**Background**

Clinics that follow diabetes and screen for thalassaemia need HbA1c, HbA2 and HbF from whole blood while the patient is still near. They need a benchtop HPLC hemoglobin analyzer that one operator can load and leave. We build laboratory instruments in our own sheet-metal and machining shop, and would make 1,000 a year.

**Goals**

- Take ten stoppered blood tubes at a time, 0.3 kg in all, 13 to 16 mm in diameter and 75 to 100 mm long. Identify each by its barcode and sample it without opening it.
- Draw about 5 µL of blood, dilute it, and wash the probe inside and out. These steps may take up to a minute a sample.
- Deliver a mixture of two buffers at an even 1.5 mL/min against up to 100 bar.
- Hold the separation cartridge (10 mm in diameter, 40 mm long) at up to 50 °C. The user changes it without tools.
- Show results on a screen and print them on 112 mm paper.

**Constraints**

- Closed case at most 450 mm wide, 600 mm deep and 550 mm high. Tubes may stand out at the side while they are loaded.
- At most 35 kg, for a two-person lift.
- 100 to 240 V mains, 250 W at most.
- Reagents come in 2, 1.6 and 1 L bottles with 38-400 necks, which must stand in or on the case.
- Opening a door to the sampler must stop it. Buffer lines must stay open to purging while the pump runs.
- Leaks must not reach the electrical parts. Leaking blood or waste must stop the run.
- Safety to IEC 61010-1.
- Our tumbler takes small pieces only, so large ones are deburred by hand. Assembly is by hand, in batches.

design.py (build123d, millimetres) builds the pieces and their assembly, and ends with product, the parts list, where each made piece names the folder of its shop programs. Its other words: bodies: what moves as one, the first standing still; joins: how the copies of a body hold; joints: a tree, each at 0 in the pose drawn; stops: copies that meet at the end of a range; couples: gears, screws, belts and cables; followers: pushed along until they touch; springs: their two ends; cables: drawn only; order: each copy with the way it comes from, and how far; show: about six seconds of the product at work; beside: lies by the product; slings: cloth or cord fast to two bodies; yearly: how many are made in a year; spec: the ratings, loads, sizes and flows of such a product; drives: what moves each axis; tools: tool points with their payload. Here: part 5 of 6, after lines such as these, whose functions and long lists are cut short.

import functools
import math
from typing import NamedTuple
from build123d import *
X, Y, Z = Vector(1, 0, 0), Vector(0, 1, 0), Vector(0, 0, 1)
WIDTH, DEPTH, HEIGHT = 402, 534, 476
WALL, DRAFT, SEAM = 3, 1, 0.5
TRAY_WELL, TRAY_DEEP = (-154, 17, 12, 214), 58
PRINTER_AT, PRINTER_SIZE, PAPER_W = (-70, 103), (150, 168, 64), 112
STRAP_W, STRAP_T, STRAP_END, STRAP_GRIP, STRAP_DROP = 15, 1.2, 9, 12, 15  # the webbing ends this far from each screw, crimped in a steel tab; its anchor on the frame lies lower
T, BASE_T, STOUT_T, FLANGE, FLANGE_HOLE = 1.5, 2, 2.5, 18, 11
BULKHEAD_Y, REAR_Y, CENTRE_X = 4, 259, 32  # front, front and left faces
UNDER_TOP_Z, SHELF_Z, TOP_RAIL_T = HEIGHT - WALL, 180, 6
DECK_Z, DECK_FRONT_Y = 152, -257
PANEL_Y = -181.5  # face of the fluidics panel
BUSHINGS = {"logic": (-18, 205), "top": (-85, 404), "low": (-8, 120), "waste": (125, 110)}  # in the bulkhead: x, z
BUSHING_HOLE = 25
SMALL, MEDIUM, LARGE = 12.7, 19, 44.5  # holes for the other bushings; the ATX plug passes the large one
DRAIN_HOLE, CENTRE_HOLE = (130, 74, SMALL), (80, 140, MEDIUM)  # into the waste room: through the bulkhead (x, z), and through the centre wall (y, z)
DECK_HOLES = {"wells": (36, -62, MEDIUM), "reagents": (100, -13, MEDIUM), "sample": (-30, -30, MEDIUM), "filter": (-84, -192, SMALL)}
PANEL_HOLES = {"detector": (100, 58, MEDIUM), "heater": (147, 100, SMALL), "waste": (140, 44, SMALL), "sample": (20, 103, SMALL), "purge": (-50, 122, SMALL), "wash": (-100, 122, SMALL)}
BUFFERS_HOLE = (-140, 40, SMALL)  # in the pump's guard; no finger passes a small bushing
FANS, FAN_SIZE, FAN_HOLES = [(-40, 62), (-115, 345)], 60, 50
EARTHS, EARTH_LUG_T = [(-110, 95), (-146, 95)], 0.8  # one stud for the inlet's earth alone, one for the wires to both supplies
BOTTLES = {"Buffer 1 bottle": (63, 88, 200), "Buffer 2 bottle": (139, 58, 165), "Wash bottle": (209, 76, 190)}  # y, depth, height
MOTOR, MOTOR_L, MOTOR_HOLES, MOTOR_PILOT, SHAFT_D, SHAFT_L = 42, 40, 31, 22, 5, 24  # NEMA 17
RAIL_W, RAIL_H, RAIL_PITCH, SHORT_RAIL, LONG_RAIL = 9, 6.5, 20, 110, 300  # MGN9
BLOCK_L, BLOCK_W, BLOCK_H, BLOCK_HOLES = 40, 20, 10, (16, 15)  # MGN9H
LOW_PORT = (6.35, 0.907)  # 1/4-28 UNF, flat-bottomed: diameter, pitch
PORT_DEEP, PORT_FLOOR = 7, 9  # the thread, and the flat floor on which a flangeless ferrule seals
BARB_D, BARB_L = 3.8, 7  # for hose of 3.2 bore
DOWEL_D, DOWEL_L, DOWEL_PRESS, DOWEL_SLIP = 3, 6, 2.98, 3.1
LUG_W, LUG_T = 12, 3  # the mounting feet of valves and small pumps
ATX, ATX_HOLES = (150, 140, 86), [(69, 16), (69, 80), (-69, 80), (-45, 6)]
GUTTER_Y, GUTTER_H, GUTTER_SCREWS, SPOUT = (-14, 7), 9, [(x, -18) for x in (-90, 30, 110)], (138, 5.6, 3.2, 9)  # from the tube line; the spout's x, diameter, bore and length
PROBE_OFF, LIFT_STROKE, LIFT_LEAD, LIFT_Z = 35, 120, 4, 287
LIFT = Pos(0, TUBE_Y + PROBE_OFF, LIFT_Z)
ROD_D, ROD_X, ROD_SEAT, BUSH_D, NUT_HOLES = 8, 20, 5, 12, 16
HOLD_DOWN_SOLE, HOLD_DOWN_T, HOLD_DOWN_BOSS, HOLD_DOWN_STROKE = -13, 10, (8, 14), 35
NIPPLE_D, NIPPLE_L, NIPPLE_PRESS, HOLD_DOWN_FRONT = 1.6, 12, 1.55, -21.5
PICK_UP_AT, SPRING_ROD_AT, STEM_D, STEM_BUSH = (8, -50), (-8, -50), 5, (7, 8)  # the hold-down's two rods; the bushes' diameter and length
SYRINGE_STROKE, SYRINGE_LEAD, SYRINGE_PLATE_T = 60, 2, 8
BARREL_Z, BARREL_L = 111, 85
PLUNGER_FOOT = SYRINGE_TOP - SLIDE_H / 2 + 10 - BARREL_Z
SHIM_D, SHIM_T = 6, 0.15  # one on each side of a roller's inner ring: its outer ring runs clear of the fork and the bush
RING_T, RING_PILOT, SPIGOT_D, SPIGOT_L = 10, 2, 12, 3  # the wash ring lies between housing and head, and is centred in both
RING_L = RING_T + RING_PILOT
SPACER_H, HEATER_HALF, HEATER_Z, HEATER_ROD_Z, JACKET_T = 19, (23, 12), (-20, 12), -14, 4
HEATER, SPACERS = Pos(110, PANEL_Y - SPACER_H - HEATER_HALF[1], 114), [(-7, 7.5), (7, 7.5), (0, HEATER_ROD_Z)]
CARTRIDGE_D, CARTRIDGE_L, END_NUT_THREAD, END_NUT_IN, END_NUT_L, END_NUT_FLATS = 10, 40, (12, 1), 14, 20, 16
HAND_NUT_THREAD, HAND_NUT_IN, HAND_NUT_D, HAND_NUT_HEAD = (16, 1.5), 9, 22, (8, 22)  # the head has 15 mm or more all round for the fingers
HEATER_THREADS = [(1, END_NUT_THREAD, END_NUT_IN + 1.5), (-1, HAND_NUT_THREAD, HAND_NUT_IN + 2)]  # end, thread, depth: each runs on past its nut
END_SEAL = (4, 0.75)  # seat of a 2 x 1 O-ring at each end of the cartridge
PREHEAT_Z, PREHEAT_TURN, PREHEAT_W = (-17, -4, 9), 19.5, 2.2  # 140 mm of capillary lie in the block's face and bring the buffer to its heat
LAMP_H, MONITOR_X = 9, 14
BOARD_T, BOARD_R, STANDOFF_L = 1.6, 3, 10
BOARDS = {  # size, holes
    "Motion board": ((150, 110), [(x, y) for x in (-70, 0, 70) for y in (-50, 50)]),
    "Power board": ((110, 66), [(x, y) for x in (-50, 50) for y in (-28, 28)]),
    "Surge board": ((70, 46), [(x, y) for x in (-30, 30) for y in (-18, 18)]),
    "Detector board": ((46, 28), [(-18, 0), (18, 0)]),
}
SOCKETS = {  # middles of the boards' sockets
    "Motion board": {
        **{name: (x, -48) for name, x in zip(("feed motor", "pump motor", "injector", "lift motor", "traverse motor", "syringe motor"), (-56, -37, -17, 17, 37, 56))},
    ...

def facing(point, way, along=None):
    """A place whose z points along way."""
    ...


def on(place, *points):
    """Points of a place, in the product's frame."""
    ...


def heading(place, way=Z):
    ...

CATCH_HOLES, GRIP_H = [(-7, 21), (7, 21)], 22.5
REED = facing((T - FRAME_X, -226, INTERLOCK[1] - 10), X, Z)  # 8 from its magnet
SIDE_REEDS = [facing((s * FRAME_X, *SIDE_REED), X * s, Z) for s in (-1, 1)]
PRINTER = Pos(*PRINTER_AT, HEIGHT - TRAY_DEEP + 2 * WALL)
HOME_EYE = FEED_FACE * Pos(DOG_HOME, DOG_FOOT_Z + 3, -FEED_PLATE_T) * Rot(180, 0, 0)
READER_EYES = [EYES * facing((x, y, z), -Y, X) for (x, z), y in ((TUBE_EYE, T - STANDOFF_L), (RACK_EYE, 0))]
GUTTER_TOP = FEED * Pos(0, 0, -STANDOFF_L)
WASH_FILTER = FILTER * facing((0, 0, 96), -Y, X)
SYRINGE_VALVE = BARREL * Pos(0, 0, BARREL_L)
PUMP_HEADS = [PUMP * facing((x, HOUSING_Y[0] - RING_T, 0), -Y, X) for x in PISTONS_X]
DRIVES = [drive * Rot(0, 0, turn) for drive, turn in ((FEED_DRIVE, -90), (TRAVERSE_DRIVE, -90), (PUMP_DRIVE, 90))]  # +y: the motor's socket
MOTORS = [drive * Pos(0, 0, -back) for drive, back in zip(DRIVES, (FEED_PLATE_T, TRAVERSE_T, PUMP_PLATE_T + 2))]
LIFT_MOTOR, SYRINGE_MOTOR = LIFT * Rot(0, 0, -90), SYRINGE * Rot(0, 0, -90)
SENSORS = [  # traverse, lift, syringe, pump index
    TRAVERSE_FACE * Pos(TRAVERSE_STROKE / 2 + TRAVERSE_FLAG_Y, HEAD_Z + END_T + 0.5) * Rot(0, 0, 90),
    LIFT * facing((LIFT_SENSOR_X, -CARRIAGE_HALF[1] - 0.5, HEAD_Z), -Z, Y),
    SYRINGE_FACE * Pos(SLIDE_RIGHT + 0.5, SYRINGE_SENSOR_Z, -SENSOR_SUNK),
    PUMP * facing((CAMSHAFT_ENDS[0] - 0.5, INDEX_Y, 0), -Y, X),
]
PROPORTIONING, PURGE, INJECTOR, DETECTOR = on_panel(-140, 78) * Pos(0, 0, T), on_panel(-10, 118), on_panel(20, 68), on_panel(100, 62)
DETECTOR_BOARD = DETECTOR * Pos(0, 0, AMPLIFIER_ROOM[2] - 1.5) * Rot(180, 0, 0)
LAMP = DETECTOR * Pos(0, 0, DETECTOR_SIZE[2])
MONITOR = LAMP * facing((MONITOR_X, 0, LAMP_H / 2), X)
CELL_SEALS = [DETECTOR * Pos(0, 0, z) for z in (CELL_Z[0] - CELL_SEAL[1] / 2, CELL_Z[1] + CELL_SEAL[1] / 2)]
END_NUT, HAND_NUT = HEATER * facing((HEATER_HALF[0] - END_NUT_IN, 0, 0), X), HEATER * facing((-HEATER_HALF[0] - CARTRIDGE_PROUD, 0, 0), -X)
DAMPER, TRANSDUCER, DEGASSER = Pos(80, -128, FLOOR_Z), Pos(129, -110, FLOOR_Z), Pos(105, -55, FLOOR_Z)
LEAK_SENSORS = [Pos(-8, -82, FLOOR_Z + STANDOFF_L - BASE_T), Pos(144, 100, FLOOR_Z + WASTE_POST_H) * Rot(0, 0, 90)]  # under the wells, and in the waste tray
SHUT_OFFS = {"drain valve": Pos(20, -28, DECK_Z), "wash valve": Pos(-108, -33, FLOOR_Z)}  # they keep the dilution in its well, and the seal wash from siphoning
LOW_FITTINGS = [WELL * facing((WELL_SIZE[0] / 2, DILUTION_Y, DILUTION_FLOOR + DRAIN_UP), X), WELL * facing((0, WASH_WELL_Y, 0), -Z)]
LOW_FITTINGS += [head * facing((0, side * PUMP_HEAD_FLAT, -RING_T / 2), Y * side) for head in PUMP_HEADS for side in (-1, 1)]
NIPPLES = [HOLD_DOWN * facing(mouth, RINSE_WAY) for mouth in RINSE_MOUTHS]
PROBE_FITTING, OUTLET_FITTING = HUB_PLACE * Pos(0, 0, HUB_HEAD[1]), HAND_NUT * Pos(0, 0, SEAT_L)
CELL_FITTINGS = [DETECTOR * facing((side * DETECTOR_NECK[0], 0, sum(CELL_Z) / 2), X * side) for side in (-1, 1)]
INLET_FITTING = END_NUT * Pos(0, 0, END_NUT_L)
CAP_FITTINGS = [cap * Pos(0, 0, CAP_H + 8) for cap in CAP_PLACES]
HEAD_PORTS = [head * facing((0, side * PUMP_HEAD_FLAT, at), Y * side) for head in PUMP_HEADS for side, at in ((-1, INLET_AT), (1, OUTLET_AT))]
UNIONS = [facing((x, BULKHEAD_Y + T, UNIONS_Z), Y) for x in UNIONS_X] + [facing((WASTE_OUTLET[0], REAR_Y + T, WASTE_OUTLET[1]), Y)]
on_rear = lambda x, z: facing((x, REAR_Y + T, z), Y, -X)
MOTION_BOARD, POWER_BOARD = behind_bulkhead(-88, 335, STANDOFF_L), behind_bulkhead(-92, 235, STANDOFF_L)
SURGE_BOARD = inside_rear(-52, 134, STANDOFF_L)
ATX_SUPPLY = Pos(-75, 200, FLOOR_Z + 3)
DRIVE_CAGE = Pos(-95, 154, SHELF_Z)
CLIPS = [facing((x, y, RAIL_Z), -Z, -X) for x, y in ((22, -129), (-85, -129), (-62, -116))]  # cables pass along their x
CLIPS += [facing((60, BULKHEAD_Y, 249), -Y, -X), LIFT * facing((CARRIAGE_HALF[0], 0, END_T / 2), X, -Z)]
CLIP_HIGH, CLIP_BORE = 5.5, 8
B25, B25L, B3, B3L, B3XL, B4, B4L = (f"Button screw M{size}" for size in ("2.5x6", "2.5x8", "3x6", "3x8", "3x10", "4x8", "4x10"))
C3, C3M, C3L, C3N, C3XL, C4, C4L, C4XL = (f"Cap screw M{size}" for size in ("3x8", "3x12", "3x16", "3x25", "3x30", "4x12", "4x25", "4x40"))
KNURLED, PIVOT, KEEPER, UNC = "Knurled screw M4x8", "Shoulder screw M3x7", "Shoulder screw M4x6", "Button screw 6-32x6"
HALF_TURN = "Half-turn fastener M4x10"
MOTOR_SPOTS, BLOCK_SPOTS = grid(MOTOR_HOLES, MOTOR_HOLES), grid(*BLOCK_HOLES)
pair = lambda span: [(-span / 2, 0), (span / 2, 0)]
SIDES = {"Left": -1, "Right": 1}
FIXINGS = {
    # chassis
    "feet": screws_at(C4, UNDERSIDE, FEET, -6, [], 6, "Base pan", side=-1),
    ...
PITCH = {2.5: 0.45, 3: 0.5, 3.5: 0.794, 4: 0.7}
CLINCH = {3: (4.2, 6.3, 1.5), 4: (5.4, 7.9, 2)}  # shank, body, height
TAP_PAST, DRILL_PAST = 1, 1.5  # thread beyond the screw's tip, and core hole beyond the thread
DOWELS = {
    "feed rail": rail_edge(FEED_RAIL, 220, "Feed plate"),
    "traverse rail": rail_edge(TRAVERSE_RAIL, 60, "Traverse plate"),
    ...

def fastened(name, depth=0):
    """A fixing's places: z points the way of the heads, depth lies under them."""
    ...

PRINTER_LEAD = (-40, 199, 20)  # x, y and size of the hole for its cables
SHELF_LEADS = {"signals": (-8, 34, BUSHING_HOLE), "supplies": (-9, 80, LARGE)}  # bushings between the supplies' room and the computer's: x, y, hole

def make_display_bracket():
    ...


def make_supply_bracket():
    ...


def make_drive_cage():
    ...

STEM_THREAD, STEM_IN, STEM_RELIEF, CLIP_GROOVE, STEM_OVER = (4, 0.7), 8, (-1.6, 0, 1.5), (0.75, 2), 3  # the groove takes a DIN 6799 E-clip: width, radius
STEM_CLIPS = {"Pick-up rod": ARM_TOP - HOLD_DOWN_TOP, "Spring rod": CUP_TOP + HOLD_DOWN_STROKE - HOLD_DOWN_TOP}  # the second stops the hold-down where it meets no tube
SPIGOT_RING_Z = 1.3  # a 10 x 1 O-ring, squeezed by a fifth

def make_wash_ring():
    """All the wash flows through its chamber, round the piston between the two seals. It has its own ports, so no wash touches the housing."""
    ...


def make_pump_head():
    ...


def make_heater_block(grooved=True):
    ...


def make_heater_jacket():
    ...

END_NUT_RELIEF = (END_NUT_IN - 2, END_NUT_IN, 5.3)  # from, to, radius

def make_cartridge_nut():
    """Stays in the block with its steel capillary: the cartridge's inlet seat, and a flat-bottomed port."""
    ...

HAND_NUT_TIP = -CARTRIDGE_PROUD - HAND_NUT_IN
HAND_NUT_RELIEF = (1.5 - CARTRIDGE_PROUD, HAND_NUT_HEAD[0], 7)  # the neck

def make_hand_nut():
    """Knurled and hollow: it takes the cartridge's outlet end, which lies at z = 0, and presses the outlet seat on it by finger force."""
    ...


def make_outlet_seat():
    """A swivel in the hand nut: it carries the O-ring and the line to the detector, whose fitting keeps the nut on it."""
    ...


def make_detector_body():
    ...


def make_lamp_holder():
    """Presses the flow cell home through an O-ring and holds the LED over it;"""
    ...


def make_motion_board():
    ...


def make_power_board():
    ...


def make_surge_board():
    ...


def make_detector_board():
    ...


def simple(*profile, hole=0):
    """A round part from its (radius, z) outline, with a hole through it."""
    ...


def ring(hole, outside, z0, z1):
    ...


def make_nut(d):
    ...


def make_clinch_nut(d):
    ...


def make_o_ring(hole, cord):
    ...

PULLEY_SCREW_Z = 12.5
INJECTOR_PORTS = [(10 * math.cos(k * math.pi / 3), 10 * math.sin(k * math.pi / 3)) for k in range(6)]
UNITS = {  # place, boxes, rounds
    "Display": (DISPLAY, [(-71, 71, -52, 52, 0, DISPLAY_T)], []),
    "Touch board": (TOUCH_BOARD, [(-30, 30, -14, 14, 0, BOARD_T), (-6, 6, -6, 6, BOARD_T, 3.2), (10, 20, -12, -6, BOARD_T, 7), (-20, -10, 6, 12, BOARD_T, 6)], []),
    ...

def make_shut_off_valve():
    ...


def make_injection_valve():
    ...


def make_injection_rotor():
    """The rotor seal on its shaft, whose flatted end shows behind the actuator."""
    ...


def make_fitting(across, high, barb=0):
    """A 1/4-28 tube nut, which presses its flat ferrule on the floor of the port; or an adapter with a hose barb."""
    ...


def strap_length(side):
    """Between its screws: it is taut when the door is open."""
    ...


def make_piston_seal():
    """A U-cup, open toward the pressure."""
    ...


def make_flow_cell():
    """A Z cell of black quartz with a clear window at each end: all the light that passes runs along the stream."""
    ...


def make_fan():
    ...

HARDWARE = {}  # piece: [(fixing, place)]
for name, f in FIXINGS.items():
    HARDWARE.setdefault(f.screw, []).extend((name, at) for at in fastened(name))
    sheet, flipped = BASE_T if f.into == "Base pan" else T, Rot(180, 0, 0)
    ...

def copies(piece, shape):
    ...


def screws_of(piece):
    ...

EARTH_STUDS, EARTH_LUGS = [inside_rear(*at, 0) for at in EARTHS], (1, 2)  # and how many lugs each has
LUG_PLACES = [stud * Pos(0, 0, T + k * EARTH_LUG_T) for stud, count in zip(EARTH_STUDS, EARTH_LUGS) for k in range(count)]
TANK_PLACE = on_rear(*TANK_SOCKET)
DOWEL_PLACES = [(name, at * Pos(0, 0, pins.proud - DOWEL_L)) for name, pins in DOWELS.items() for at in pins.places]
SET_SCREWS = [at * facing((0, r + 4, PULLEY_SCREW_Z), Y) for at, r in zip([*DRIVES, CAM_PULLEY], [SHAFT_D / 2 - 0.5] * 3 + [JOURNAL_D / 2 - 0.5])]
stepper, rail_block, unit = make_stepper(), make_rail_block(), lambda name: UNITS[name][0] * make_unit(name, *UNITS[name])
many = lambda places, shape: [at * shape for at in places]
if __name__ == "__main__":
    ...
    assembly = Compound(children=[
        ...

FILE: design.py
        *many(PUMP_HEADS, make_wash_ring()),  # Wash ring
        *many([at * Pos(0, 0, SPIGOT_RING_Z) for at in PUMP_HEADS], make_o_ring(10, 1)),  # Spigot O-ring
        *many([at * Pos(0, 0, z) for z in (SPIGOT_L, -RING_L) for at in PUMP_HEADS], make_piston_seal()),  # Piston seal
        *many(PUMP_HEADS, make_pump_head()),  # Pump head
        *many(HEAD_PORTS[:2], make_fitting(11, 14)),  # Check valve
        *many([*HEAD_PORTS[2:], INLET_FITTING], make_fitting(8, 7)),  # Head fitting
        # valves, heater and detector
        *many([*LOW_FITTINGS, PROBE_FITTING, OUTLET_FITTING, *CELL_FITTINGS], make_fitting(8, 7)),  # Tube fitting
        unit("Proportioning valve"),  # Proportioning valve-1
        unit("Purge valve"),  # Purge valve-1
        INJECTOR * make_injection_valve(),  # Injection valve-1
        INJECTOR * make_injection_rotor(),  # Injection rotor-1
        unit("Damper"),  # Damper-1
        unit("Pressure sensor"),  # Pressure sensor-1
        unit("Degasser"),  # Degasser-1
        unit("Vacuum pump"),  # Vacuum pump-1
        unit("Waste pump"),  # Waste pump-1
        unit("Waste manifold"),  # Waste manifold-1
        unit("Wash tee"),  # Wash tee-1
        unit("Rinse pump"),  # Rinse pump-1
        unit("Rinse valve"),  # Rinse valve-1
        *many(SHUT_OFFS.values(), make_shut_off_valve()),  # Shut-off valve
        HEATER * make_heater_block(),  # Heater block-1
        HEATER * make_heater_jacket(),  # Heater jacket-1
        *many(fastened("heater", T + SPACER_H), ring(3.2, 7, 0, SPACER_H)),  # Thermal spacer
        HEATER * facing((HEATER_HALF[0], 0, HEATER_ROD_Z), -X) * ring(0, 6, 0, 40),  # Heater rod-1
        END_NUT * ring(1, CARTRIDGE_D, -CARTRIDGE_L, 0),  # Cartridge-1
        END_NUT * make_cartridge_nut(),  # Cartridge nut-1
        HAND_NUT * make_hand_nut(),  # Hand nut-1
        HAND_NUT * make_outlet_seat(),  # Outlet seat-1
        *many([at * Pos(0, 0, END_SEAL[1] / 2) for at in (END_NUT, HAND_NUT)], make_o_ring(2, 1)),  # Cartridge O-ring
        DETECTOR * make_detector_body(),  # Detector body-1
        DETECTOR * make_flow_cell(),  # Flow cell-1
        *many(CELL_SEALS, make_o_ring(4, 1)),  # Cell O-ring
        LAMP * make_lamp_holder(),  # Lamp holder-1
        LAMP * Pos(0, 0, LAMP_H + 1) * Rot(180, 0, 0) * simple((1.5, -4), (1.5, 0), (2.9, 0), (2.9, 1), (2.5, 1), (2.5, 8.6, 2.4)),  # Detector LED-1
        DETECTOR_BOARD * make_detector_board(),  # Detector board-1
        *many([DETECTOR_BOARD, MONITOR], ring(0, 5.4, -5, 0)),  # Photodiode
        # electronics
        Location() * make_display_bracket(),  # Display bracket-1
        unit("Display"),  # Display-1
        unit("Touch board"),  # Touch board-1
        unit("Motherboard"),  # Motherboard-1
        MOTION_BOARD * make_motion_board(),  # Motion board-1

        POWER_BOARD * make_power_board(),  # Power board-1
        SURGE_BOARD * make_surge_board(),  # Surge board-1
        ATX_SUPPLY * make_supply_bracket(),  # Supply bracket-1
        unit("ATX supply"),  # ATX supply-1
        unit("Motor supply"),  # Motor supply-1
        DRIVE_CAGE * make_drive_cage(),  # Drive cage-1
        unit("Hard disk"),  # Hard disk-1
        unit("Optical drive"),  # Optical drive-1
        unit("Mains inlet"),  # Mains inlet-1
        unit("USB socket"),  # USB socket-1
        *many([on_rear(*at) for at in FANS], make_fan()),  # Fan
        *many(EARTH_STUDS, simple((2, 0), (2, 11.5), (1.55, 12))),  # Earth stud
        *many(LUG_PLACES, ring(4.3, 9, 0, EARTH_LUG_T)),  # Earth lug
        # screws and what they go into
        *screws_of(B25),  # Button screw M2.5x6
        *screws_of(B25L),  # Button screw M2.5x8
        *screws_of(B3),  # Button screw M3x6
        *screws_of(B3L),  # Button screw M3x8
        *screws_of(B3XL),  # Button screw M3x10
        *screws_of(B4),  # Button screw M4x8
        *screws_of(B4L),  # Button screw M4x10
        *screws_of(UNC),  # Button screw 6-32x6
        *screws_of(PIVOT),  # Shoulder screw M3x7
        *screws_of(KEEPER),  # Shoulder screw M4x6
        *screws_of(C3),  # Cap screw M3x8
        *screws_of(C3M),  # Cap screw M3x12
        *screws_of(C3L),  # Cap screw M3x16
        *screws_of(C3N),  # Cap screw M3x25
        *screws_of(C3XL),  # Cap screw M3x30
        *screws_of(C4),  # Cap screw M4x12
        *screws_of(C4L),  # Cap screw M4x25
        *screws_of(C4XL),  # Cap screw M4x40
        *screws_of(KNURLED),  # Knurled screw M4x8
        *screws_of(HALF_TURN),  # Half-turn fastener M4x10
        *copies("Clinch nut M3", make_clinch_nut(3)),  # Clinch nut M3
        *copies("Clinch nut M4", make_clinch_nut(4)),  # Clinch nut M4
        *copies("Standoff", ring(3, CLINCH[3][0], 0, STANDOFF_L)),  # Standoff
        *copies("Insert", ring(4, 5, -6, 0)),  # Insert
        *copies("Nut M3", make_nut(3)),  # Nut M3
    ])


class Way(NamedTuple):
    """A terminal and the way out of it, or a hole and the way through."""

    point: Vector
    way: Vector


def end(place, point=(0, 0, 0), way=Z):
    return Way(on(place, point)[0], heading(place, way))


def unit_end(name, point, way=Z):
    return end(UNITS[name][0], point, way)


def socket(board, name, along=0):
    place = {"Motion": MOTION_BOARD, "Power": POWER_BOARD, "Surge": SURGE_BOARD, "Detector": DETECTOR_BOARD}[board]
    return end(place * Pos(along, 0), (*SOCKETS[f"{board} board"][name], BOARD_T + (13.6 if board == "Surge" else 1)))


def bundled(centre, way, k, pitch):
    """The k-th of the cables that lie side by side in a hole."""
    return end(facing(centre, way) * Rot(0, 0, 137.5 * k), (pitch * math.sqrt(k), 0, 0))


def corners_of(d, route):
    """A cable leaves a terminal, and passes a hole, straight."""
    lead, corners = BEND_RADIUS * d + 2, []
    for k, stop in enumerate(route):
        if not isinstance(stop, Way):
            corners.append(Vector(stop))
        else:
            reach = (0, lead) if k == 0 else (lead, 0) if k == len(route) - 1 else (-lead, lead)
            corners += [stop.point + stop.way * r for r in reach]
    return corners


def laid(body, d, *route):
    """Points and directions along a route with rounded corners."""
    corners = corners_of(d, route)
    legs = [(b - a).normalized() for a, b in zip(corners, corners[1:])]
    points = [(corners[0], legs[0])]
    for corner, back, ahead in zip(corners[1:], legs, legs[1:]):
        reach = max(1, BEND_RADIUS * d * math.tan(math.radians(back.get_angle(ahead) / 2)))
        points += [(corner - back * reach, back), (corner + ahead * reach, ahead)]
    return [loose(body, *point) for point in (*points, (corners[-1], legs[-1]))]


def loose(body, point, way):
    return [body, [round(v, 2) for v in Vector(point)], [round(v, 3) for v in Vector(way).normalized()]]


def beside(through, off, angle):
    """One wire of a bundle keeps its side of the route round every bend."""
    last, points = Vector(through[0][2]).normalized(), []
    side = heading(facing((0, 0, 0), last) * Rot(0, 0, angle), X)
    for body, point, way in through:
        way = Vector(way).normalized()
        if way.cross(last).length > 1e-3:
            side = side.rotate(Axis((0, 0, 0), last.cross(way)), last.get_angle(way))
        points.append(loose(body, Vector(point) + side * off, way))
        last = way
    return points


def cable(kind, *route, moving=()):
    """kind: the diameter, and the finish of a sheath or of each wire. moving: the stretch on an axis, from which it hangs in a free loop to the route's start."""
    d, *finishes = kind
    through = [*moving, *laid("frame", d, *route)]
    if len(finishes) == 1:
        return [{"d": d, "finish": finishes[0], "through": through}]
    wire = d / (1 + 1 / math.sin(math.pi / len(finishes)))
    return [{"d": round(wire - 0.05, 1), "finish": finish, "through": beside(through, (d - wire) / 2, 360 * k / len(finishes))} for k, finish in enumerate(finishes)]


def rinse_loop(k):
    """From a nipple of the hold-down, in a bow that takes up its stroke, to the clip on the lift's foot."""
    tip, held, wide = end(NIPPLES[k], (0, 0, NIPPLE_L / 2)), clip(4, 2 * k + 1), 26 + 6 * k
    bow = [loose("hold-down", *tip), loose("hold-down", tip.point + Vector(18, -5, 4), (5, 1, 2)), loose("traverse", (wide + 22, -126, LIFT_Z + 29), (-2, 5, 1))]
    return bow + laid("traverse", TUBE[0], (held.point.X, held.point.Y - 12, LIFT_Z + 20), held.point + Z * 16, held.point - Z * wide, held.point + Vector(26, 0, -wide))


BEND_RADIUS = 4  # diameters
MAINS, EARTH_WIRE, LOOM, POWER = (5, "black rubber"), (2.6, "#7fb52a plastic"), (11, "#c8a21e plastic"), (4, "#b0261c plastic")
WIRES = ("red plastic", "black plastic", "blue plastic", "green plastic", "yellow plastic", "white plastic")
PAIR, CONTACT_PAIR, HEATER_LEAD, MOTOR_LEAD, VALVE_LEAD = (2.2, *WIRES[:2]), (2.2, *WIRES[4:]), (3, *WIRES[:4]), (3.2, *WIRES[:4]), (3.2, *WIRES)
FAN_PAIR, FAN_PITCH, DRIVE_PITCH = (2.2, *WIRES[1::-1]), 2.54, 2  # a fan header has ground on pin 1; the drives' plugs are JST PH
DATA, SIGNAL = (3, "#8e9296 plastic"), (2.2, "#2f5fa8 plastic")  # sheathed, with several cores
DRAIN_HOSE, HOSE, TUBE, SAMPLE_TUBE = (7, "clear"), (4.8, "clear"), (2, "clear"), (1.6, "clear")  # hose of 3.2 bore goes on barbs, the tubes into 1/4-28 nuts and glands
CAPILLARY, PEEK_LINE = (1.6, "stainless steel"), (1.6, "#c9b48c plastic")
wall = lambda name, k, way=Y: bundled((BUSHINGS[name][0], BULKHEAD_Y, BUSHINGS[name][1]), Y, k, 2.7)._replace(way=way)
upward = lambda name, k: bundled((*SHELF_LEADS[name][:2], SHELF_Z), Z, k, 2.7 if name == "signals" else 7.5)
downward = lambda name, k: bundled((*DECK_HOLES[name][:2], DECK_Z), -Z, k, 2.5)
panel = lambda name, k, way=Y: bundled((PANEL_HOLES[name][0], PANEL_Y, PANEL_HOLES[name][1]), Y, k, 2.6)._replace(way=way)
guard = lambda k: bundled((BUFFERS_HOLE[0], PANEL_Y, BUFFERS_HOLE[1]), -Y, k, 2.2)
centre = lambda k: bundled((CENTRE_X, *CENTRE_HOLE[:2]), -X, k, 2.7)
lug_end = lambda k, side: end(LUG_PLACES[k], (0, 4.4 * side, EARTH_LUG_T / 2), Vector(0, 0.6 * side, 0.8))
rinse_port = lambda k: unit_end("Rinse valve", (9 * k - 9, -20, 13), -Y)
motor_end = lambda place: end(place, (0, MOTOR / 2 + 6, 5 - MOTOR_L), Y)
sensor_end = lambda k, side: end(SENSORS[k], (4, side * 3.15, 7), Y * side)
eye_end = lambda place: end(place, (0, 5, 3.5), Y)
header = lambda x, y, z: unit_end("Motherboard", (x, y, z))
motion = lambda name: socket("Motion", name)
power = lambda name: socket("Power", name)
first_two = lambda name, pitch: socket("Power", name, -pitch / 2)  # a pair takes pins 1 and 2 of a three-pin plug
fitting_end = lambda place, high: end(place, (0, 0, 1 + high))
injector_port = lambda k: end(INJECTOR, (*INJECTOR_PORTS[k], 37))
manifold = lambda k: unit_end("Waste manifold", (10 * k - 20, 0, 48))
tee = lambda k: unit_end("Wash tee", (10 * k - 15, 0, 24))
union_inside = lambda k: end(UNIONS[k], (0, 0, -7 - BARB_L), -Z)
reed_end = lambda place: end(place, (14, 0, 4), X)
tray_hole = lambda side: Way(Vector(PRINTER_LEAD[0] + 4 * side, PRINTER_LEAD[1] + 2, HEIGHT - TRAY_DEEP + WALL), Z)
fan_end = lambda k: end(on_rear(*FANS[k]), (0, FAN_SIZE / 2, -T - 14), Y)
clip = lambda n, k=0: end(CLIPS[n] * Pos(0, 0, CLIP_HIGH) * Rot(90 * k, 0, 0), (0, 0, 2.2), X)
valve_port = lambda valve, side: end(SHUT_OFFS[valve], (5 * side, 0, 30))
coil = lambda valve: end(SHUT_OFFS[valve], (-26, 0, 19.5))
PROBE_TOP = fitting_end(PROBE_FITTING, 7)
PROBE_LOOP = [loose("probe", *PROBE_TOP), loose("probe", PROBE_TOP.point + Vector(-8, 0, 8), -X), loose("probe", PROBE_TOP.point + Vector(-15, -2, 2), (-2, -7, -5)),
              loose("traverse", (-29, -149, 351), (-4, -7, 2))]
PREHEAT_OUT = HEATER_HALF[0] + 6
in_groove = lambda x, z: on(HEATER, (x, PREHEAT_W / 2 - HEATER_HALF[1], z))[0]
PREHEAT_WAY = [in_groove(x, PREHEAT_Z[k]) for x, k in ((-PREHEAT_OUT, 0), (PREHEAT_TURN, 0), (PREHEAT_TURN, 1), (-PREHEAT_TURN, 1), (-PREHEAT_TURN, 2), (52, 2))]
PREHEAT_WAY.insert(0, PREHEAT_WAY[0] - Z * 16)  # it turns down at once, clear of the fingers at the hand nut
ATX_LEAD = [unit_end("ATX supply", (66, -120, ATX[2])), (upward("supplies", 0).point + Z * 4, Z), ((-40, 64, 256), Z), (header(84, -8, 14).point, X)]
SPOUT_END, DRAIN_MOUTH = on(GUTTER_TOP, (SPOUT[0], sum(GUTTER_Y) / 2, -GUTTER_H - SPOUT[3]))[0], Vector(DRAIN_HOLE[0], BULKHEAD_Y, DRAIN_HOLE[1])
GUTTER_DRAIN = [SPOUT_END, SPOUT_END - Z * 32, DRAIN_MOUTH - Y * 18, DRAIN_MOUTH + Y * 30, DRAIN_MOUTH + Y * 30 - Z * 32]  # it falls all the way, and ends over the waste tray
DRAPES = [  # places and headings on the way to each cap
    [((346, 82, 50), (0.55, -0.7, -0.45)), ((371, 0, 15), (-0.05, -1, -0.1)), ((348, -78, 16), (-0.5, -0.85, 0.1))],
    [((340, 78, 50), (0.55, -0.7, -0.45)), ((364, 5, 23), (0, -1, -0.1)), ((359, -40, 22), (-0.25, -1, 0))],
    [((333, 74, 48), (0.5, -0.75, -0.45)), ((353, 22, 18), (0, -1, -0.1)), ((328, -18, 19), (-0.9, -0.4, 0))]]

CABLES = [
    # mains
    *cable(MAINS, unit_end("Mains inlet", (-8, 0, -26), -Z), socket("Surge", "mains")),
    *cable(EARTH_WIRE, unit_end("Mains inlet", (10, 0, -26), -Z), (-119, 224, 127), lug_end(0, 1)),
    *cable(EARTH_WIRE, lug_end(1, 1), unit_end("Motor supply", (55, 48.5, 15), Y)),
    *cable(EARTH_WIRE, lug_end(2, -1), unit_end("ATX supply", (-49, 16, 50), Y)),
    *cable(MAINS, socket("Surge", "atx"), (-69, 214, 110), (-98, 236, 100), unit_end("ATX supply", (-42, 16, 50), Y)),
    *cable(MAINS, socket("Surge", "motor supply"), (-111, 74, 176), unit_end("Motor supply", (45, 48.5, 15), Y)),
    # supplies
    {"d": LOOM[0], "finish": LOOM[1], "through": [loose("frame", *point) for point in ATX_LEAD]},
    *cable(POWER, unit_end("Motor supply", (-30, 48.5, 15), Y), upward("supplies", 2), power("motor supply")),
    *cable(POWER, unit_end("ATX supply", (50, -110, ATX[2])), upward("supplies", 3), (-31, 82, 206), power("atx")),
    *cable(POWER, power("motion"), motion("supply")),
    *cable(FAN_PAIR, fan_end(0), (-24, 118, 118), upward("supplies", 1.6), first_two("lower fan", FAN_PITCH)),
    *cable(FAN_PAIR, fan_end(1), (-115, 232, 384), first_two("upper fan", FAN_PITCH)),
    *cable(PAIR, unit_end("Hard disk", (50, -20, 6), X), (-32, 87, 185), first_two("disk", DRIVE_PITCH)),
    *cable(PAIR, unit_end("Optical drive", (62, -40, 30), X), (-25, 93, 210), first_two("optical", DRIVE_PITCH)),
    *cable(DATA, power("printer"), (-73, 34, 415), tray_hole(-1), end(PRINTER, (26, PRINTER_SIZE[1] / 2, 34), Y)),
    *cable(PAIR, reed_end(REED), (-161, -142, 402), (-157, -56, 402), wall("top", 6), (-83, 25, 391), (-122, 42, 255), power("interlock")),
    *cable(PAIR, reed_end(SIDE_REEDS[0]), (-169, -165, 385), (-169, -140, 392), (-157, -110, 394), (-153, -56, 396), wall("top", 7), (-100, 38, 385), (-128, 46, 260), power("left door")),
    *cable(PAIR, reed_end(SIDE_REEDS[1]), (169, -165, 385), (169, -140, 392), (157, -116, 392), (150, -10, 370), (145, -17, 230), (30, -14, 226), wall("logic", 11), (-79, 65, 200), power("right door")),
    *cable(PAIR, power("doors"), (-114, 43, 290), motion("doors")),
    *cable(PAIR, unit_end("Display", (0, 26, 0), -Z), clip(0, 3), clip(1, 3), (-97, -54, 459), wall("top", 2), (-93, 24, 396), (-122, 39, 286), power("display")),
    # computer
    *cable(DATA, header(-60, -65, 12), unit_end("Hard disk", (50, 15, 6), X)),
    *cable(DATA, header(-45, -65, 12), unit_end("Optical drive", (62, 25, 30), X)),
    *cable(DATA, header(-30, -65, 12), unit_end("USB socket", (0, 0, -16), -Z)),
    *cable(DATA, header(84, 66, 10), tray_hole(1), end(PRINTER, (34, PRINTER_SIZE[1] / 2, 34), Y)),
    *cable(DATA, header(84, 34, 10), (-103, 38, 350), motion("computer")),
    *cable(DATA, unit_end("Display", (-15, 20, 0), -Z), (45, -150, 454), clip(0), clip(1), (-95, -68, 456), wall("top", 3), header(84, 56, 10)),
    *cable(SIGNAL, unit_end("Display", (15, 20, 0), -Z), (106, -163, 394), unit_end("Touch board", (15, -9, 7))),
    *cable(SIGNAL, unit_end("Touch board", (-15, 9, 6)), clip(0, 1), clip(1, 1), (-109, -61, 460), wall("top", 1), (-73, 21, 385), header(84, 45, 10)),
    *cable(DATA, unit_end("Barcode reader", (-15, 14, 10), Y), (40, -36, 224), wall("logic", 3), (-11, 19, 275), header(84, 22, 10)),
    # motors
    *cable(MOTOR_LEAD, motor_end(MOTORS[0]), wall("low", 0), upward("signals", 0), motion("feed motor")),
    *cable(MOTOR_LEAD, motor_end(MOTORS[2]), wall("low", 2), (-8, 19, 149), upward("signals", 2), motion("pump motor")),
    *cable(VALVE_LEAD, end(INJECTOR, (0, 24, -70), Y), (-7, -108, 105), (-11, -91, 97), wall("low", 3), upward("signals", 3), motion("injector")),
    *cable(MOTOR_LEAD, motor_end(MOTORS[1]), (-28, -36, 252), wall("logic", 0), (-52, 39, 238), motion("traverse motor")),
    *cable(MOTOR_LEAD, motor_end(SYRINGE_MOTOR), wall("logic", 2), (-27, 19, 254), motion("syringe motor")),
    *cable(MOTOR_LEAD, clip(3, 0), wall("logic", 5), (-5, 24, 229), (-32, 48, 253), motion("lift motor"),
          moving=[loose("traverse", *motor_end(LIFT_MOTOR)), loose("traverse", (60, LIFT.position.Y, LIFT_Z - 35), X)]),
    # sensors
    *cable(SIGNAL, clip(3, 2), (-11, -5, 203), wall("logic", 7), (-60, 26, 272), motion("lift home"),
          moving=laid("traverse", SIGNAL[0], sensor_end(1, 1), (51, -87, 415), clip(4), (36.7, -87, 258), (60, -87, 258))),
    *cable(SIGNAL, sensor_end(0, 1), (-58, -37, 452), wall("top", 5), (-121, 26, 389), motion("traverse home")),
    *cable(SIGNAL, end(SENSORS[2], (6, 0, 7), X), (-70, -12, 363), (-88, -8, 386), wall("top", 0), (-94, 20, 406), motion("syringe home")),
    *cable(SIGNAL, eye_end(READER_EYES[0]), (44, -70, 232), (4, -8, 196), wall("logic", 6), (-12, 13, 224), (-45, 33, 292), motion("tube eye")),
    *cable(SIGNAL, eye_end(READER_EYES[1]), (72, -31, 231), wall("logic", 8), (-25, 33, 275), (-68, 42, 338), motion("rack eye")),
    *cable(SIGNAL, eye_end(HOME_EYE), wall("low", 1), (-15, 24, 123), upward("signals", 1), (-26, 31, 249), motion("feed home")),
    *cable(SIGNAL, sensor_end(3, -1), (-60, -8, 67), wall("low", 4), (-14, 17, 124), upward("signals", 4), (-45, 33, 317), motion("pump index")),
    *cable(SIGNAL, unit_end("Pressure sensor", (0, 0, 24)), (-2, -25, 124), wall("low", 5), (-6, 16, 153), upward("signals", 5), (-23, 35, 350), motion("pressure")),
    *cable(SIGNAL, socket("Detector", "motion"), (29, -8, 53), wall("low", 6), (-5, 23, 126), upward("signals", 6), (-158, 29, 310), motion("detector")),
    *cable(SIGNAL, end(MONITOR), (140, -220, 48), panel("waste", 2), (106, -168, 52), socket("Detector", "monitor")),
    *cable(SIGNAL, end(LEAK_SENSORS[0], (0, 0, LUG_T)), (0, -21, 115), wall("low", 11), (-4, 38, 151), upward("signals", 11), (-42, 37, 283), motion("floor leak")),
    *cable(SIGNAL, end(LEAK_SENSORS[1], (0, 0, LUG_T)), (109, 94, 81), centre(2), upward("supplies", 5), (-15, 45, 298), motion("tray leak")),
    *cable(CONTACT_PAIR, end(TANK_PLACE, (0, 0, -7 - BARB_L), -Z), (67, 139, 128), (55, 90, 137), centre(3), (11, 80, 145), (-3, 86, 157), upward("supplies", 3.4), (-110, 31, 360), motion("tank full")),
    # lamp, heater, valves and small pumps
    *cable(PAIR, end(LAMP, (0, 0, LAMP_H + 5)), (119, -236, 46), panel("waste", 1), (23, -33, 87), wall("low", 7), (-19, 21, 132), upward("signals", 7), (-2, 18, 261), (-6, 27, 324), motion("lamp")),
    *cable(HEATER_LEAD, end(HEATER, (HEATER_HALF[0], 0, HEATER_ROD_Z), X), panel("heater", 0), (115, -113, 94), wall("low", 8), (-3, 19, 146), upward("signals", 8), (6, 31, 247), motion("heater")),
    *cable(PAIR, end(PROPORTIONING, (9.5, 30, 11), X), panel("wash", 1), (-21, -33, 86), wall("low", 9), (-14, 19, 121), upward("signals", 9), (-25, 52, 205), motion("proportioning")),
    *cable(PAIR, unit_end("Vacuum pump", (0, 29, 15), Y), (-18, -4, 104), wall("low", 10), (-16, 16, 152), upward("signals", 10), (-6, 23, 289), motion("vacuum pump")),
    *cable(PAIR, unit_end("Waste pump", (0, 0, 48)), (53, 82, 139), centre(0), (-3, 87, 152), upward("supplies", 1), (-50, 64, 260), motion("waste pump")),
    *cable(PAIR, unit_end("Rinse valve", (0, 0, 46)), (49, 78, 139), centre(1), (-7, 72, 153), upward("supplies", 4), (-14, 58, 229), motion("rinse valve")),
    *cable(PAIR, unit_end("Rinse pump", (12.5, 0, 30), X), (-7, -33, 185), wall("logic", 12), (-45, 35, 270), motion("rinse pump")),
    *cable(PAIR, unit_end("Syringe valve", (9.5, 6, 36), X), (-109, -8, 423), wall("top", 4), (-70, 37, 398), motion("syringe valve")),
    *cable(PAIR, coil("drain valve"), wall("logic", 9), (-26, 14, 254), (-34, 25, 279), motion("drain valve")),
    *cable(PAIR, coil("wash valve"), (-45, -31, 92), downward("sample", 4)._replace(way=Z), (-24, -8, 193), wall("logic", 10), (-49, 34, 327), (-49, 30, 357), motion("wash valve")),
    # buffers, to the pump
    *cable(TUBE, union_inside(0), (87, 2, 278), downward("reagents", 1), unit_end("Degasser", (-12, 12, 55))),
    *cable(TUBE, union_inside(1), (103, 1, 320), downward("reagents", 2), unit_end("Degasser", (12, 12, 55))),
    *cable(TUBE, unit_end("Degasser", (-12, -12, 55)), (58, -77, 75), (-25, -97, 40), (-104, -124, 31), guard(1), (-132, -210, 32), (-153, -213, 40), end(PROPORTIONING, (-6, -22, 11), -Y)),
    *cable(TUBE, unit_end("Degasser", (12, -12, 55)), (82, -77, 74), (-13, -102, 41), (-112, -138, 30), guard(2), end(PROPORTIONING, (6, -22, 11), -Y)),
    *cable(SAMPLE_TUBE, end(PROPORTIONING, (23, 0, 14), X), (-107, -189, 32), fitting_end(HEAD_PORTS[0], 14)),
    # under pressure, to the cartridge and the detector
    *cable(CAPILLARY, fitting_end(HEAD_PORTS[1], 14), (-60, -216, 102), (-55, -214, 36), fitting_end(HEAD_PORTS[2], 7)),
    *cable(CAPILLARY, fitting_end(HEAD_PORTS[3], 7), panel("purge", 0), (45, -138, 93), end(DAMPER, (-10, 0, 37))),
    *cable(CAPILLARY, end(DAMPER, (10, 0, 37)), end(TRANSDUCER, (0, 12, 33))),
    *cable(CAPILLARY, end(TRANSDUCER, (0, -12, 33)), (30, -157, 99), panel("purge", 1, -Y), end(PURGE, (-18, 0, 14), -X)),
    *cable(CAPILLARY, end(PURGE, (18, 0, 14), X), (20, -225, 86), injector_port(1)),
    *cable(CAPILLARY, injector_port(2), injector_port(5)),
    *cable(CAPILLARY, injector_port(0), (60, -232, 70), *PREHEAT_WAY, fitting_end(INLET_FITTING, 7)),
    *cable(PEEK_LINE, fitting_end(OUTLET_FITTING, 7), (34, -206, 100), (44, -200, 52), fitting_end(CELL_FITTINGS[0], 7)),
    # wash and sample
    *cable(TUBE, union_inside(2), (112, -36, 462), clip(0, 2), clip(1, 2), (-102, -131, 461), end(WASH_FILTER, (0, 17, 9), Y)),
    *cable(TUBE, end(WASH_FILTER, (0, -17, 9), -Y), downward("filter", 0), panel("wash", 2), (-123, -93, 88), tee(0)),
    *cable(TUBE, tee(1), (-90, -45, 141), downward("sample", 3)._replace(way=Z), (-61, -40, 178), end(SYRINGE_VALVE, (-6, -19, 13), -Y)),
    *cable(SAMPLE_TUBE, end(SYRINGE_VALVE, (6, -19, 13), -Y), (-71, -45, 204), downward("sample", 1), (-24, -49, 128), (-17, -81, 106), (-11, -102, 95), panel("sample", 1, -Y), (13, -225, 78), injector_port(3)),
    *cable(SAMPLE_TUBE, Way(Vector(-42, -120, 435), Z), clip(2), (-70, -49, 186), downward("sample", 2), (-14, -102, 93), panel("sample", 2, -Y), (14, -227, 79), injector_port(4),
          moving=PROBE_LOOP),
    *cable(TUBE, tee(2), (-115, -47, 53), valve_port("wash valve", -1)),
    *cable(TUBE, valve_port("wash valve", 1), (-107, -55, 52), (-113, -102, 40), fitting_end(LOW_FITTINGS[2], 7)),
    *cable(TUBE, fitting_end(LOW_FITTINGS[3], 7), (-30, -168, 100), (-30, -174, 34), fitting_end(LOW_FITTINGS[4], 7)),
    *cable(TUBE, tee(3), (-69, -34, 47), downward("sample", 5)._replace(way=Z), (-127, -66, 215), unit_end("Rinse pump", (-6, 0, 54))),
    *cable(TUBE, clip(3, 1), (17, -1, 246), (-74, -51, 225), unit_end("Rinse pump", (6, 0, 54)), moving=rinse_loop(0)),
    # waste and vacuum
    *cable(TUBE, fitting_end(LOW_FITTINGS[5], 7), (17, -63, 74), (32, -52, 77), wall("waste", 2), manifold(0)),
    *cable(TUBE, fitting_end(LOW_FITTINGS[0], 7), (32, -69, 193), valve_port("drain valve", -1)),
    *cable(TUBE, valve_port("drain valve", 1), (30, -40, 190), downward("wells", 1), (100, -8, 141), wall("waste", 3), (122, 18, 97), manifold(1)),
    *cable(TUBE, fitting_end(LOW_FITTINGS[1], 7), wall("waste", 0), (71, 53, 58), rinse_port(0)),
    *cable(TUBE, clip(3, 3), downward("wells", 2), (73, -39, 122), wall("waste", 4), (87, 41, 65), rinse_port(2), moving=rinse_loop(1)),
    *cable(TUBE, rinse_port(1), (102, 57, 89), manifold(2)),
    *cable(DRAIN_HOSE, *GUTTER_DRAIN),
    *cable(SAMPLE_TUBE, end(PURGE, (0, 17, 14), Y), (-25, -196, 140), panel("purge", 2), (41, -91, 101), wall("waste", 5), manifold(3)),
    *cable(SAMPLE_TUBE, fitting_end(CELL_FITTINGS[1], 7), (141, -203, 50), panel("waste", 0), (148, -140, 76), (118, -31, 84), wall("waste", 6), manifold(4)),
    *cable(HOSE, unit_end("Waste manifold", (0, 8 + BARB_L, 34)).point, unit_end("Waste pump", (16, -22 - BARB_L, 34)).point),
    *cable(HOSE, unit_end("Waste pump", (16, 22 + BARB_L, 34), Y), union_inside(3)),
    *cable(HOSE, unit_end("Degasser", (-36 - BARB_L, 0, 20)).point, unit_end("Vacuum pump", (22 + BARB_L, -5, 20)).point),
    *[{"d": HOSE[0], "finish": "#dfe3e0 plastic", "through": [loose("frame", *point) for point in (
        end(UNIONS[k], (0, 0, 3 + BARB_L)), ((150 + 12 * k, 112 - 22 * k, 432), (1, 0.2, -0.1)), ((232, 128 - 16 * k, 250), (0.15, 0, -1)), *drape)] + [loose(f"cap {k + 1}", cap.point, -cap.way)]}
      for k, (drape, cap) in enumerate(zip(DRAPES, (fitting_end(place, 13) for place in CAP_FITTINGS)))],
]


# ================================================================ the product
def names(piece, *numbers):
    return [f"{piece}-{n}" for n in numbers or (1,)]


def first(*pieces):
    return [f"{piece}-1" for piece in pieces]


def hardware(fixing, mates=False):
    """The copies of a fixing's screws, or of the nuts that they go into."""
    return [f"{piece}-{k}" for piece, rows in HARDWARE.items() if (piece != FIXINGS[fixing].screw) == mates for k, (name, _) in enumerate(rows, 1) if name == fixing]


def screws(*fixings):
    return [copy for fixing in fixings for copy in hardware(fixing) + (hardware(fixing, True) if FIXINGS[fixing].thread == "nut" else [])]


def put(what, way=Z, travel=40):
    return [{"put": [what] if isinstance(what, str) else what, "from": tuple(way), "travel": travel}]


def screw(*fixings):
    steps = []
    for name in fixings:
        f = FIXINGS[name]
        steps += put(hardware(name), f.way, f.length + 2) + (put(hardware(name, True), -f.way, 8) if f.thread == "nut" else [])
    return steps


def dowels(name):
    return [f"Dowel-{k}" for k, (owner, _) in enumerate(DOWEL_PLACES, 1) if owner == name]


def pin(*sets):
    return [step for name in sets for step in put(dowels(name), heading(DOWELS[name].places[0]), DOWEL_L)]


PRESSED = {"clinch": (-1, 4), "standoff": (-1, STANDOFF_L + 2), "insert": (1, 8)}  # the side that they come from, and how far


def with_nuts(piece):
    """A sheet or moulding, and the nuts that are pressed into it."""
    steps = put(f"{piece}-1")
    for name, f in FIXINGS.items():
        if f.into == piece and f.thread in PRESSED:
            steps += put(hardware(name, True), f.way * PRESSED[f.thread][0], PRESSED[f.thread][1])
    return steps


def aside(name, steps, way=Z, travel=100, *first_moves):
    """A group that is built aside; first_moves take it clear of nuts and rims on its way out."""
    last = [{"put": [f"@{name}"], "path": [*map(tuple, first_moves), tuple(way * travel)]}] if first_moves else put(f"@{name}", way, travel)
    return [{"group": name, "steps": steps}] + last


def screw_rail(fixing, carriage, stroke):
    """The block is pushed to the far end for the two screws that it covers."""
    near, way = hardware(fixing), FIXINGS[fixing].way
    return put(near[:2], way, 10) + [put(near[2:], way, 10)[0] | {"aside": {carriage: tuple(stroke)}}]


def stretch(*o_rings):
    return [{"put": [o_ring], "in_place": "opened"} for o_ring in o_rings]


def wind(belt):
    return [{"put": [belt], "in_place": "wound"}]


def belt_drive(k, fixing, belt, idler=True):
    """Motor, pulley, idler and belt of drive k."""
    way, n = heading(DRIVES[k]), k + 1
    steps = put([f"Stepper-{n}", f"Stepper rotor-{n}"], -way, 30) + screw(fixing) + put(f"Pulley-{n}", way, 20) + put(f"Set screw-{n}", heading(SET_SCREWS[k]), 6)
    return steps + (put([f"Idler-{n}", f"Idler stud-{n}"], way, 16) + put(f"Nut M4-{n}", -way, 10) if idler else []) + wind(belt)


def each(piece, places, travel, start=1):
    """Copies that each go in along their own z."""
    return [step for n, at in enumerate(places, start) for step in put(f"{piece}-{n}", heading(at), travel)]


def male(thread, z0, z1):
    return [{"male": True, "d": thread[0], "pitch": thread[1], "from": [0, 0, z0], "to": [0, 0, z1]}]


def female(thread, spots, z0, z1):
    return [{"male": False, "d": thread[0], "pitch": thread[1], "from": [*at, z0], "to": [*at, z1]} for at in spots]


def tapped(name, place):
    """The threads that the fixings give a bought unit."""
    local = lambda p: tuple((place.inverse() * Pos(p)).position)
    return [{"male": False, "d": f.d, "pitch": PITCH[f.d], "from": local(spot - f.way * f.grip), "to": local(spot - f.way * (f.length + TAP_PAST))}
            for f in FIXINGS.values() if f.into == name and f.thread == "tapped" for spot in f.spots]


def made(material, finish, *pieces, **more):
    return {p: {"folder": p.lower().replace(" ", "_").replace("-", "_"), "material": material, "finish": finish, **more} for p in pieces}


def bought(name, finish, material, grams, **more):
    return {"bought": name, "finish": finish, "material": material, "grams": grams, **more}


def bought_unit(piece, name, finish, material, grams, more=()):
    return {piece: bought(name, finish, material, grams, threads=tapped(piece, UNITS[piece][0]) + list(more))}


M3, M4, AXIS = (3, PITCH[3]), (4, PITCH[4]), [(0, 0)]
WHITE, SMOKE, ZINC, STEEL, BLACK = "#e6e6e0 plastic", "#1b1b1b plastic", "zinc steel", "stainless steel", "black plastic"
ALLOY, SHEET, STAINLESS, ACETAL = "aluminium 6061-T6", "galvanised steel DX51D", "stainless steel 316", "acetal (POM)"
STEPPER = "NEMA 17 stepper motor 24 V 1.5 A 0.4 N m"
CAM_BEARING = "ball bearing 6000-2Z C3"  # both rings are pressed, which takes up more than normal clearance
LIFT_UNIT, SYRINGE_UNIT = (f"NEMA 17 stepper motor 24 V 1.5 A with lead screw Tr8x{lead} and nut" for lead in (LIFT_LEAD, SYRINGE_LEAD))
VALVE_UNIT, GLASS_SYRINGE, HINGE = "six-port two-position injection valve with geared actuator 24 V 1 A", "glass syringe 1 mL, 60 mm stroke", "butt hinge 40 mm"
MOTOR_THREADS, BLOCK_THREADS, PORT_NUT = female(M3, MOTOR_SPOTS, 0, -5), female(M3, BLOCK_SPOTS, BLOCK_H, BLOCK_H - 3), male(LOW_PORT, 0, 1 - PORT_DEEP)
NUT_THREADS, UNION_THREAD = female(M3, [(0, y) for y, _ in pair(NUT_HOLES)], 0, -3.5), male((8, 1.25), 0, -6.5)

PIECES = {
    **made("PC-ABS V0", WHITE, "Front cover", "Top cover", "Left door", "Right door"),
    **made("acrylic", SMOKE, "Front door"),
    **made("acrylic", "#2c2c2e plastic", "Low panel"),
    **made("ABS", "#2c2c2e plastic", "Panel strip"),
    **made("acrylic", "#4d544e clear plastic", "Window pane"),
    **made("acrylic", "clear", "Well block"),
    **made("ABS", "#3a3c3e plastic", "Printer tray"),
    **made("PP", WHITE, "Buffer tray", "Drip tray", "Waste tray", "Gutter", "Bottle cap"),
    **made("steel DC01", "#e6e6e0 paint", "Bulkhead", "Centre wall", "Deck", "Filter bracket", "Tray side cover", "Fluidics panel", "Pump guard", "Drip hood"),
    **made(SHEET, ZINC, "Base pan", "Rear panel", "Electronics frame", "Tray shelf", "Supply cover", "Left frame", "Right frame", "Display bracket",
           "Reader bracket", "Eye bracket", "Supply bracket", "Drive cage", "Index cap", "Pump plate", "Pump shoe", "Strike", "Door clamp"),
    **made("stainless steel 304", STEEL, "Home flag", "Index disc", "Return spring", "Hold-down spring"),
    **made(ALLOY, "aluminium", "Top rail", "Feed plate", "Traverse plate", "Lift side", "Lift foot", "Lift head", "Probe carriage", "Syringe plate", "Syringe foot", "Syringe slide"),
    **made(ALLOY, "aluminium", "Heater block", threads=[{"male": False, "d": d, "pitch": pitch, "from": [s * HEATER_HALF[0], 0, 0], "to": [s * (HEATER_HALF[0] - deep), 0, 0]}
                                                        for s, (d, pitch), deep in HEATER_THREADS]),
    **made(ALLOY, "black anodised aluminium", "Pump housing", "Detector body", "Lamp holder"),
    **made(ALLOY, "#2c2c2e paint", "Door strip"),
    **made("steel C45", ZINC, "Dog"),
    **made("case-hardening steel 16MnCr5", "steel", "Camshaft"),
    **made("stainless steel 303", STEEL, "Crosshead"),

    **made("stainless steel 303", STEEL, *STEM_CLIPS, threads=male(STEM_THREAD, STEM_RELIEF[0], -STEM_IN)),
    **made("brass C360", "brass", "Spring cup"),
    **made(STAINLESS, STEEL, "Pump head", "Probe", "Probe point", "Probe hub", "Outlet seat"),
    **made(STAINLESS, STEEL, "Cartridge nut", threads=male(END_NUT_THREAD, 0, END_NUT_RELIEF[0])),
    **made("ABS", "#d9dbd6 plastic", "Rack"),
    **made(ACETAL, "#d9dbd6 plastic", "Rack guide", "Tube adapter", "Wash ring"),
    **made(ACETAL, "#d9dbd6 plastic", "Hold-down", threads=female(STEM_THREAD, [(x, y + PROBE_OFF) for x, y in (PICK_UP_AT, SPRING_ROD_AT)], HOLD_DOWN_T, 0)),
    **made(ACETAL, BLACK, "Hand nut", threads=male(HAND_NUT_THREAD, HAND_NUT_TIP, HAND_NUT_RELIEF[0])),
    **made(ACETAL, BLACK, "Heater jacket"),
    **made("FR4", "green plastic", *BOARDS),
    **{s: {"bought": f"ISO{7380 if s.startswith('Button') else 4762} {s.split()[-1]}"} for s in (B25, B25L, B3, B3L, B3XL, B4, B4L, C3, C3M, C3L, C3N, C3XL, C4, C4L, C4XL)},
    **{piece: {"bought": size} for piece, size in {
        "Clinch nut M3": "CLINCH M3", "Clinch nut M4": "CLINCH M4", "Standoff": f"STANDOFF M3x{STANDOFF_L}", "Insert": "INSERT M4x6", "Nut M3": "ISO4032 M3", "Nut M4": "ISO4032 M4",
        "Probe nut": "ISO4035 M6", "Union nut": "ISO4035 M8", "Set screw": "ISO4026 M3x4", "E-clip": "DIN6799 4", "Dowel": f"ISO2338 {DOWEL_D}x{DOWEL_L}", "Roller pin": "ISO2338 4x12", "Earth stud": "STUD M4x12", "Door magnet": "MAGNET 10x3",
        "Spigot O-ring": "ORING 10x1", "Cartridge O-ring": "ORING 2x1", "Cell O-ring": "ORING 4x1",
        "Lift bearing inner": "BEARING 625", "Lift bearing outer": "BEARING 625", "Cam roller": "BEARING 624"}.items()},
    "Cam bearing inner": bought(CAM_BEARING, "steel", "bearing steel 100Cr6", 5),
    "Cam bearing outer": bought(CAM_BEARING, "steel", "bearing steel 100Cr6", 14),
    KNURLED: bought("knurled screw M4x8", STEEL, "steel", 4, threads=male(M4, 0, -8)),
    HALF_TURN: bought("half-turn fastener, 4 mm stud", STEEL, "steel", 4, threads=male(M4, 0, -10)),
    PIVOT: bought("hardened shoulder screw 4x4, M3x7", "blackened steel", "alloy steel 42CrMo4", 1, threads=male(M3, 0, -7)),
    KEEPER: bought("shoulder screw 5x2.2, M4x6", STEEL, "steel", 2, threads=male(M4, 0, -6)),
    UNC: bought("button screw 6-32 UNC, 6 long", STEEL, "steel", 0.8, threads=male((3.5, PITCH[3.5]), 0, -6)),
    "Backing washer": bought("wide washer 4.3x12x1", STEEL, STAINLESS, 0.8),
    "Roller shim": bought(f"shim washer 4x{SHIM_D}x{SHIM_T}", STEEL, "stainless steel 304", 0.02),
    "Cable clip": bought("self-adhesive cable clip 8 mm", WHITE, "PA6", 0.4),
    "Cover pin": bought("self-clinching locating pin 4x5", STEEL, "steel", 0.5),
    "Earth lug": bought("ring terminal M4 with toothed washer", "brass", "brass", 0.4),
    "Foot": bought("screw-on rubber foot 30x14 with steel washer", "black rubber", "rubber", 10),
    **{f"{size} bushing": bought(f"snap bushing for a {hole} mm hole", BLACK, "PA6", round(hole / 25, 1)) for size, hole in (("Cable", BUSHING_HOLE), ("Medium", MEDIUM), ("Small", SMALL), ("Large", LARGE))},
    "Bulkhead union": bought("bulkhead union M8, barb for hose of 3.2 bore to gland for 2 mm tube", WHITE, "PP", 2, threads=UNION_THREAD),
    "Waste union": bought("bulkhead union M8 with two barbs for hose of 3.2 bore", WHITE, "PP", 2, threads=UNION_THREAD),
    "Tank socket": bought("panel jack M8, two poles, for the waste tank's float switch", "chrome", "brass", 4, threads=UNION_THREAD),
    "Leak sensor": bought("optical leak sensor 5 V, with a mounting lug", BLACK, "PC", 4),
    "Catch": bought("magnetic catch 15 N", WHITE, "PA6", 20, threads=female(M3, CATCH_HOLES, 0, 7)),
    "Grip catch": bought("rubber grip catch for a 6 mm ball, with steel sleeves", "black rubber", "rubber EPDM", 16),
    "Ball stud": bought("ball stud 6 mm, tapped M2.5", STEEL, "steel", 3, threads=female((2.5, PITCH[2.5]), AXIS, 0, -4)),
    "Interlock magnet": bought("actuator magnet for a reed switch", BLACK, "PA6", 3, threads=female((2.5, PITCH[2.5]), AXIS, 0, -5)),
    "Hinge leaf": bought(HINGE, STEEL, "stainless steel 304", 16),
    "Hinge flap": bought(HINGE, STEEL, "stainless steel 304", 8),
    **{f"{side} check strap": bought(f"polyester webbing {STRAP_W} wide, {strap_length(side)} between its screws", "black fabric", "fabric", 5) for side in SIDES},
    "Strap eye": bought(f"crimp-on end tab for {STRAP_W} mm webbing, hole 4.5", ZINC, "steel", 6),
    "Strap anchor": bought(f"crimp-on end tab for {STRAP_W} mm webbing with an M4 weld nut", ZINC, "steel", 7, threads=female(M4, AXIS, 0, 5)),
    "Printer": bought("thermal printer for 112 mm paper, 12 V 2 A", "#767a88 plastic", "ABS", 690),
    "Paper": bought("thermal paper 112 mm", "white paper", "card", 1, prop=True),
    **{name: bought(f"reagent bottle {litres} L with 38-400 neck and dip tube, empty", "#eeeeea plastic", "HDPE", 60 * litres + 20, prop=True) for name, litres in zip(BOTTLES, (2, 1, 1.6))},
    "Sample tube": bought("EDTA blood tube 13x75 with stopper", "#b9a5cf plastic", "PET", 9, prop=True),
    "Pickup coupling": bought("barbed pickup coupling with lip-sealed socket for a 5 mm dip tube", BLACK, "PP", 1),
    "Cap fitting": bought("adapter 1/4-28 to barb for hose of 3.2 bore", WHITE, "PP", 1, threads=PORT_NUT),
    "Green cap fitting": bought("adapter 1/4-28 to barb for hose of 3.2 bore, green", "#1e9a62 plastic", "PP", 1, threads=PORT_NUT),
    "Tube fitting": bought("short finger-tight flangeless nut 1/4-28 with ETFE ferrule", "#c9b48c plastic", "PEEK", 1, threads=PORT_NUT),
    "Rinse nipple": bought(f"stainless capillary 1/16 inch, bore 1.1, cut to {NIPPLE_L}", STEEL, STAINLESS, 0.1),
    "Head fitting": bought("flat-bottom nut 1/4-28 with PEEK ferrule and steel lock ring for 1/16 inch capillary, 170 bar", STEEL, STAINLESS, 4, threads=PORT_NUT),
    "Check valve": bought("ruby ball check valve 1/4-28", STEEL, STAINLESS, 11, threads=PORT_NUT),
    "Stepper": bought(STEPPER, "#303234 paint", "steel", 215, threads=MOTOR_THREADS),
    "Stepper rotor": bought(STEPPER, "steel", "steel", 70),
    "Lift motor": bought(LIFT_UNIT, "#303234 paint", "steel", 215, threads=MOTOR_THREADS),
    "Lift screw": bought(LIFT_UNIT, STEEL, "steel", 125),
    "Lift nut": bought(LIFT_UNIT, "brass", "brass", 14, threads=NUT_THREADS),
    "Syringe motor": bought(SYRINGE_UNIT, "#303234 paint", "steel", 215, threads=MOTOR_THREADS),
    "Syringe screw": bought(SYRINGE_UNIT, STEEL, "steel", 105),
    "Syringe nut": bought(SYRINGE_UNIT, "brass", "brass", 14, threads=NUT_THREADS),
    "Pulley": bought("GT2 timing pulley, 20 teeth, 5 mm bore", "aluminium", ALLOY, 5, threads=[{"male": False, "d": 3, "pitch": PITCH[3], "from": [0, 2.5, PULLEY_SCREW_Z], "to": [0, 6.8, PULLEY_SCREW_Z]}]),
    "Cam pulley": bought("GT2 timing pulley, 60 teeth, 10 mm bore", "aluminium", ALLOY, 30, threads=[{"male": False, "d": 3, "pitch": PITCH[3], "from": [0, 5, PULLEY_SCREW_Z], "to": [0, 9.8, PULLEY_SCREW_Z]}]),
    "Idler": bought("GT2 idler, 20 teeth, with ball bearings on an M4 stud", "aluminium", ALLOY, 4),
    "Idler stud": bought("GT2 idler, 20 teeth, with ball bearings on an M4 stud", "steel", "steel", 4, threads=male(M4, -2, -13)),
    **{f"{drive} belt": bought(f"GT2 timing belt {length} x 6", "black rubber", "rubber CR", length // 100) for drive, length in (("Feed", 624), ("Traverse", 276), ("Pump", 184))},
    "Belt clamp": bought("toothed clamp plate for a 6 mm GT2 belt", "aluminium", ALLOY, 1.5),
    "Feed rail": bought(f"linear guide MGN9H, {LONG_RAIL} mm", "steel", "steel", 114),
    "Feed block": bought(f"linear guide MGN9H, {LONG_RAIL} mm", "steel", "steel", 26, threads=BLOCK_THREADS),
    "Rail": bought(f"linear guide MGN9H, {SHORT_RAIL} mm", "steel", "steel", 42),
    "Rail block": bought(f"linear guide MGN9H, {SHORT_RAIL} mm", "steel", "steel", 26, threads=BLOCK_THREADS),
    "Bumper": bought("steel stop post 6x8 with a rubber sleeve, M3 stud", "black rubber", "steel", 2, threads=male(M3, 0, -5)),
    "Buffer ring": bought("rubber buffer ring 8x13x3", "black rubber", "rubber", 0.4),
    "Guide rod": bought("hardened ground shaft 8 h6 x 165", "chrome", "steel", 65),
    "Carriage bush": bought("sintered bronze bush 8x12x25", "bronze", "sintered bronze", 11),
    "Rod bush": bought("polymer bush 5x7x8", "#c9b48c plastic", "acetal (POM)", 0.2),
    "Crosshead bush": bought("PTFE-lined bush 14x16x20", "bronze", "bronze", 7),
    "Slot sensor": bought("slotted optical sensor 5 V", BLACK, "PC", 2),
    "Reflective sensor": bought("reflective optical sensor 5 V, range 2 to 12 mm", BLACK, "PC", 4),
    "Rack magnet": bought("neodymium block magnet 6.3x5x5", "chrome", "steel", 1.2),
    "Syringe barrel": bought(GLASS_SYRINGE, "clear", "glass", 24, threads=male(LOW_PORT, BARREL_L, BARREL_L + PORT_DEEP)),
    "Plunger": bought(GLASS_SYRINGE, STEEL, STAINLESS, 14, threads=female(M3, AXIS, PLUNGER_FOOT, PLUNGER_FOOT + 8)),
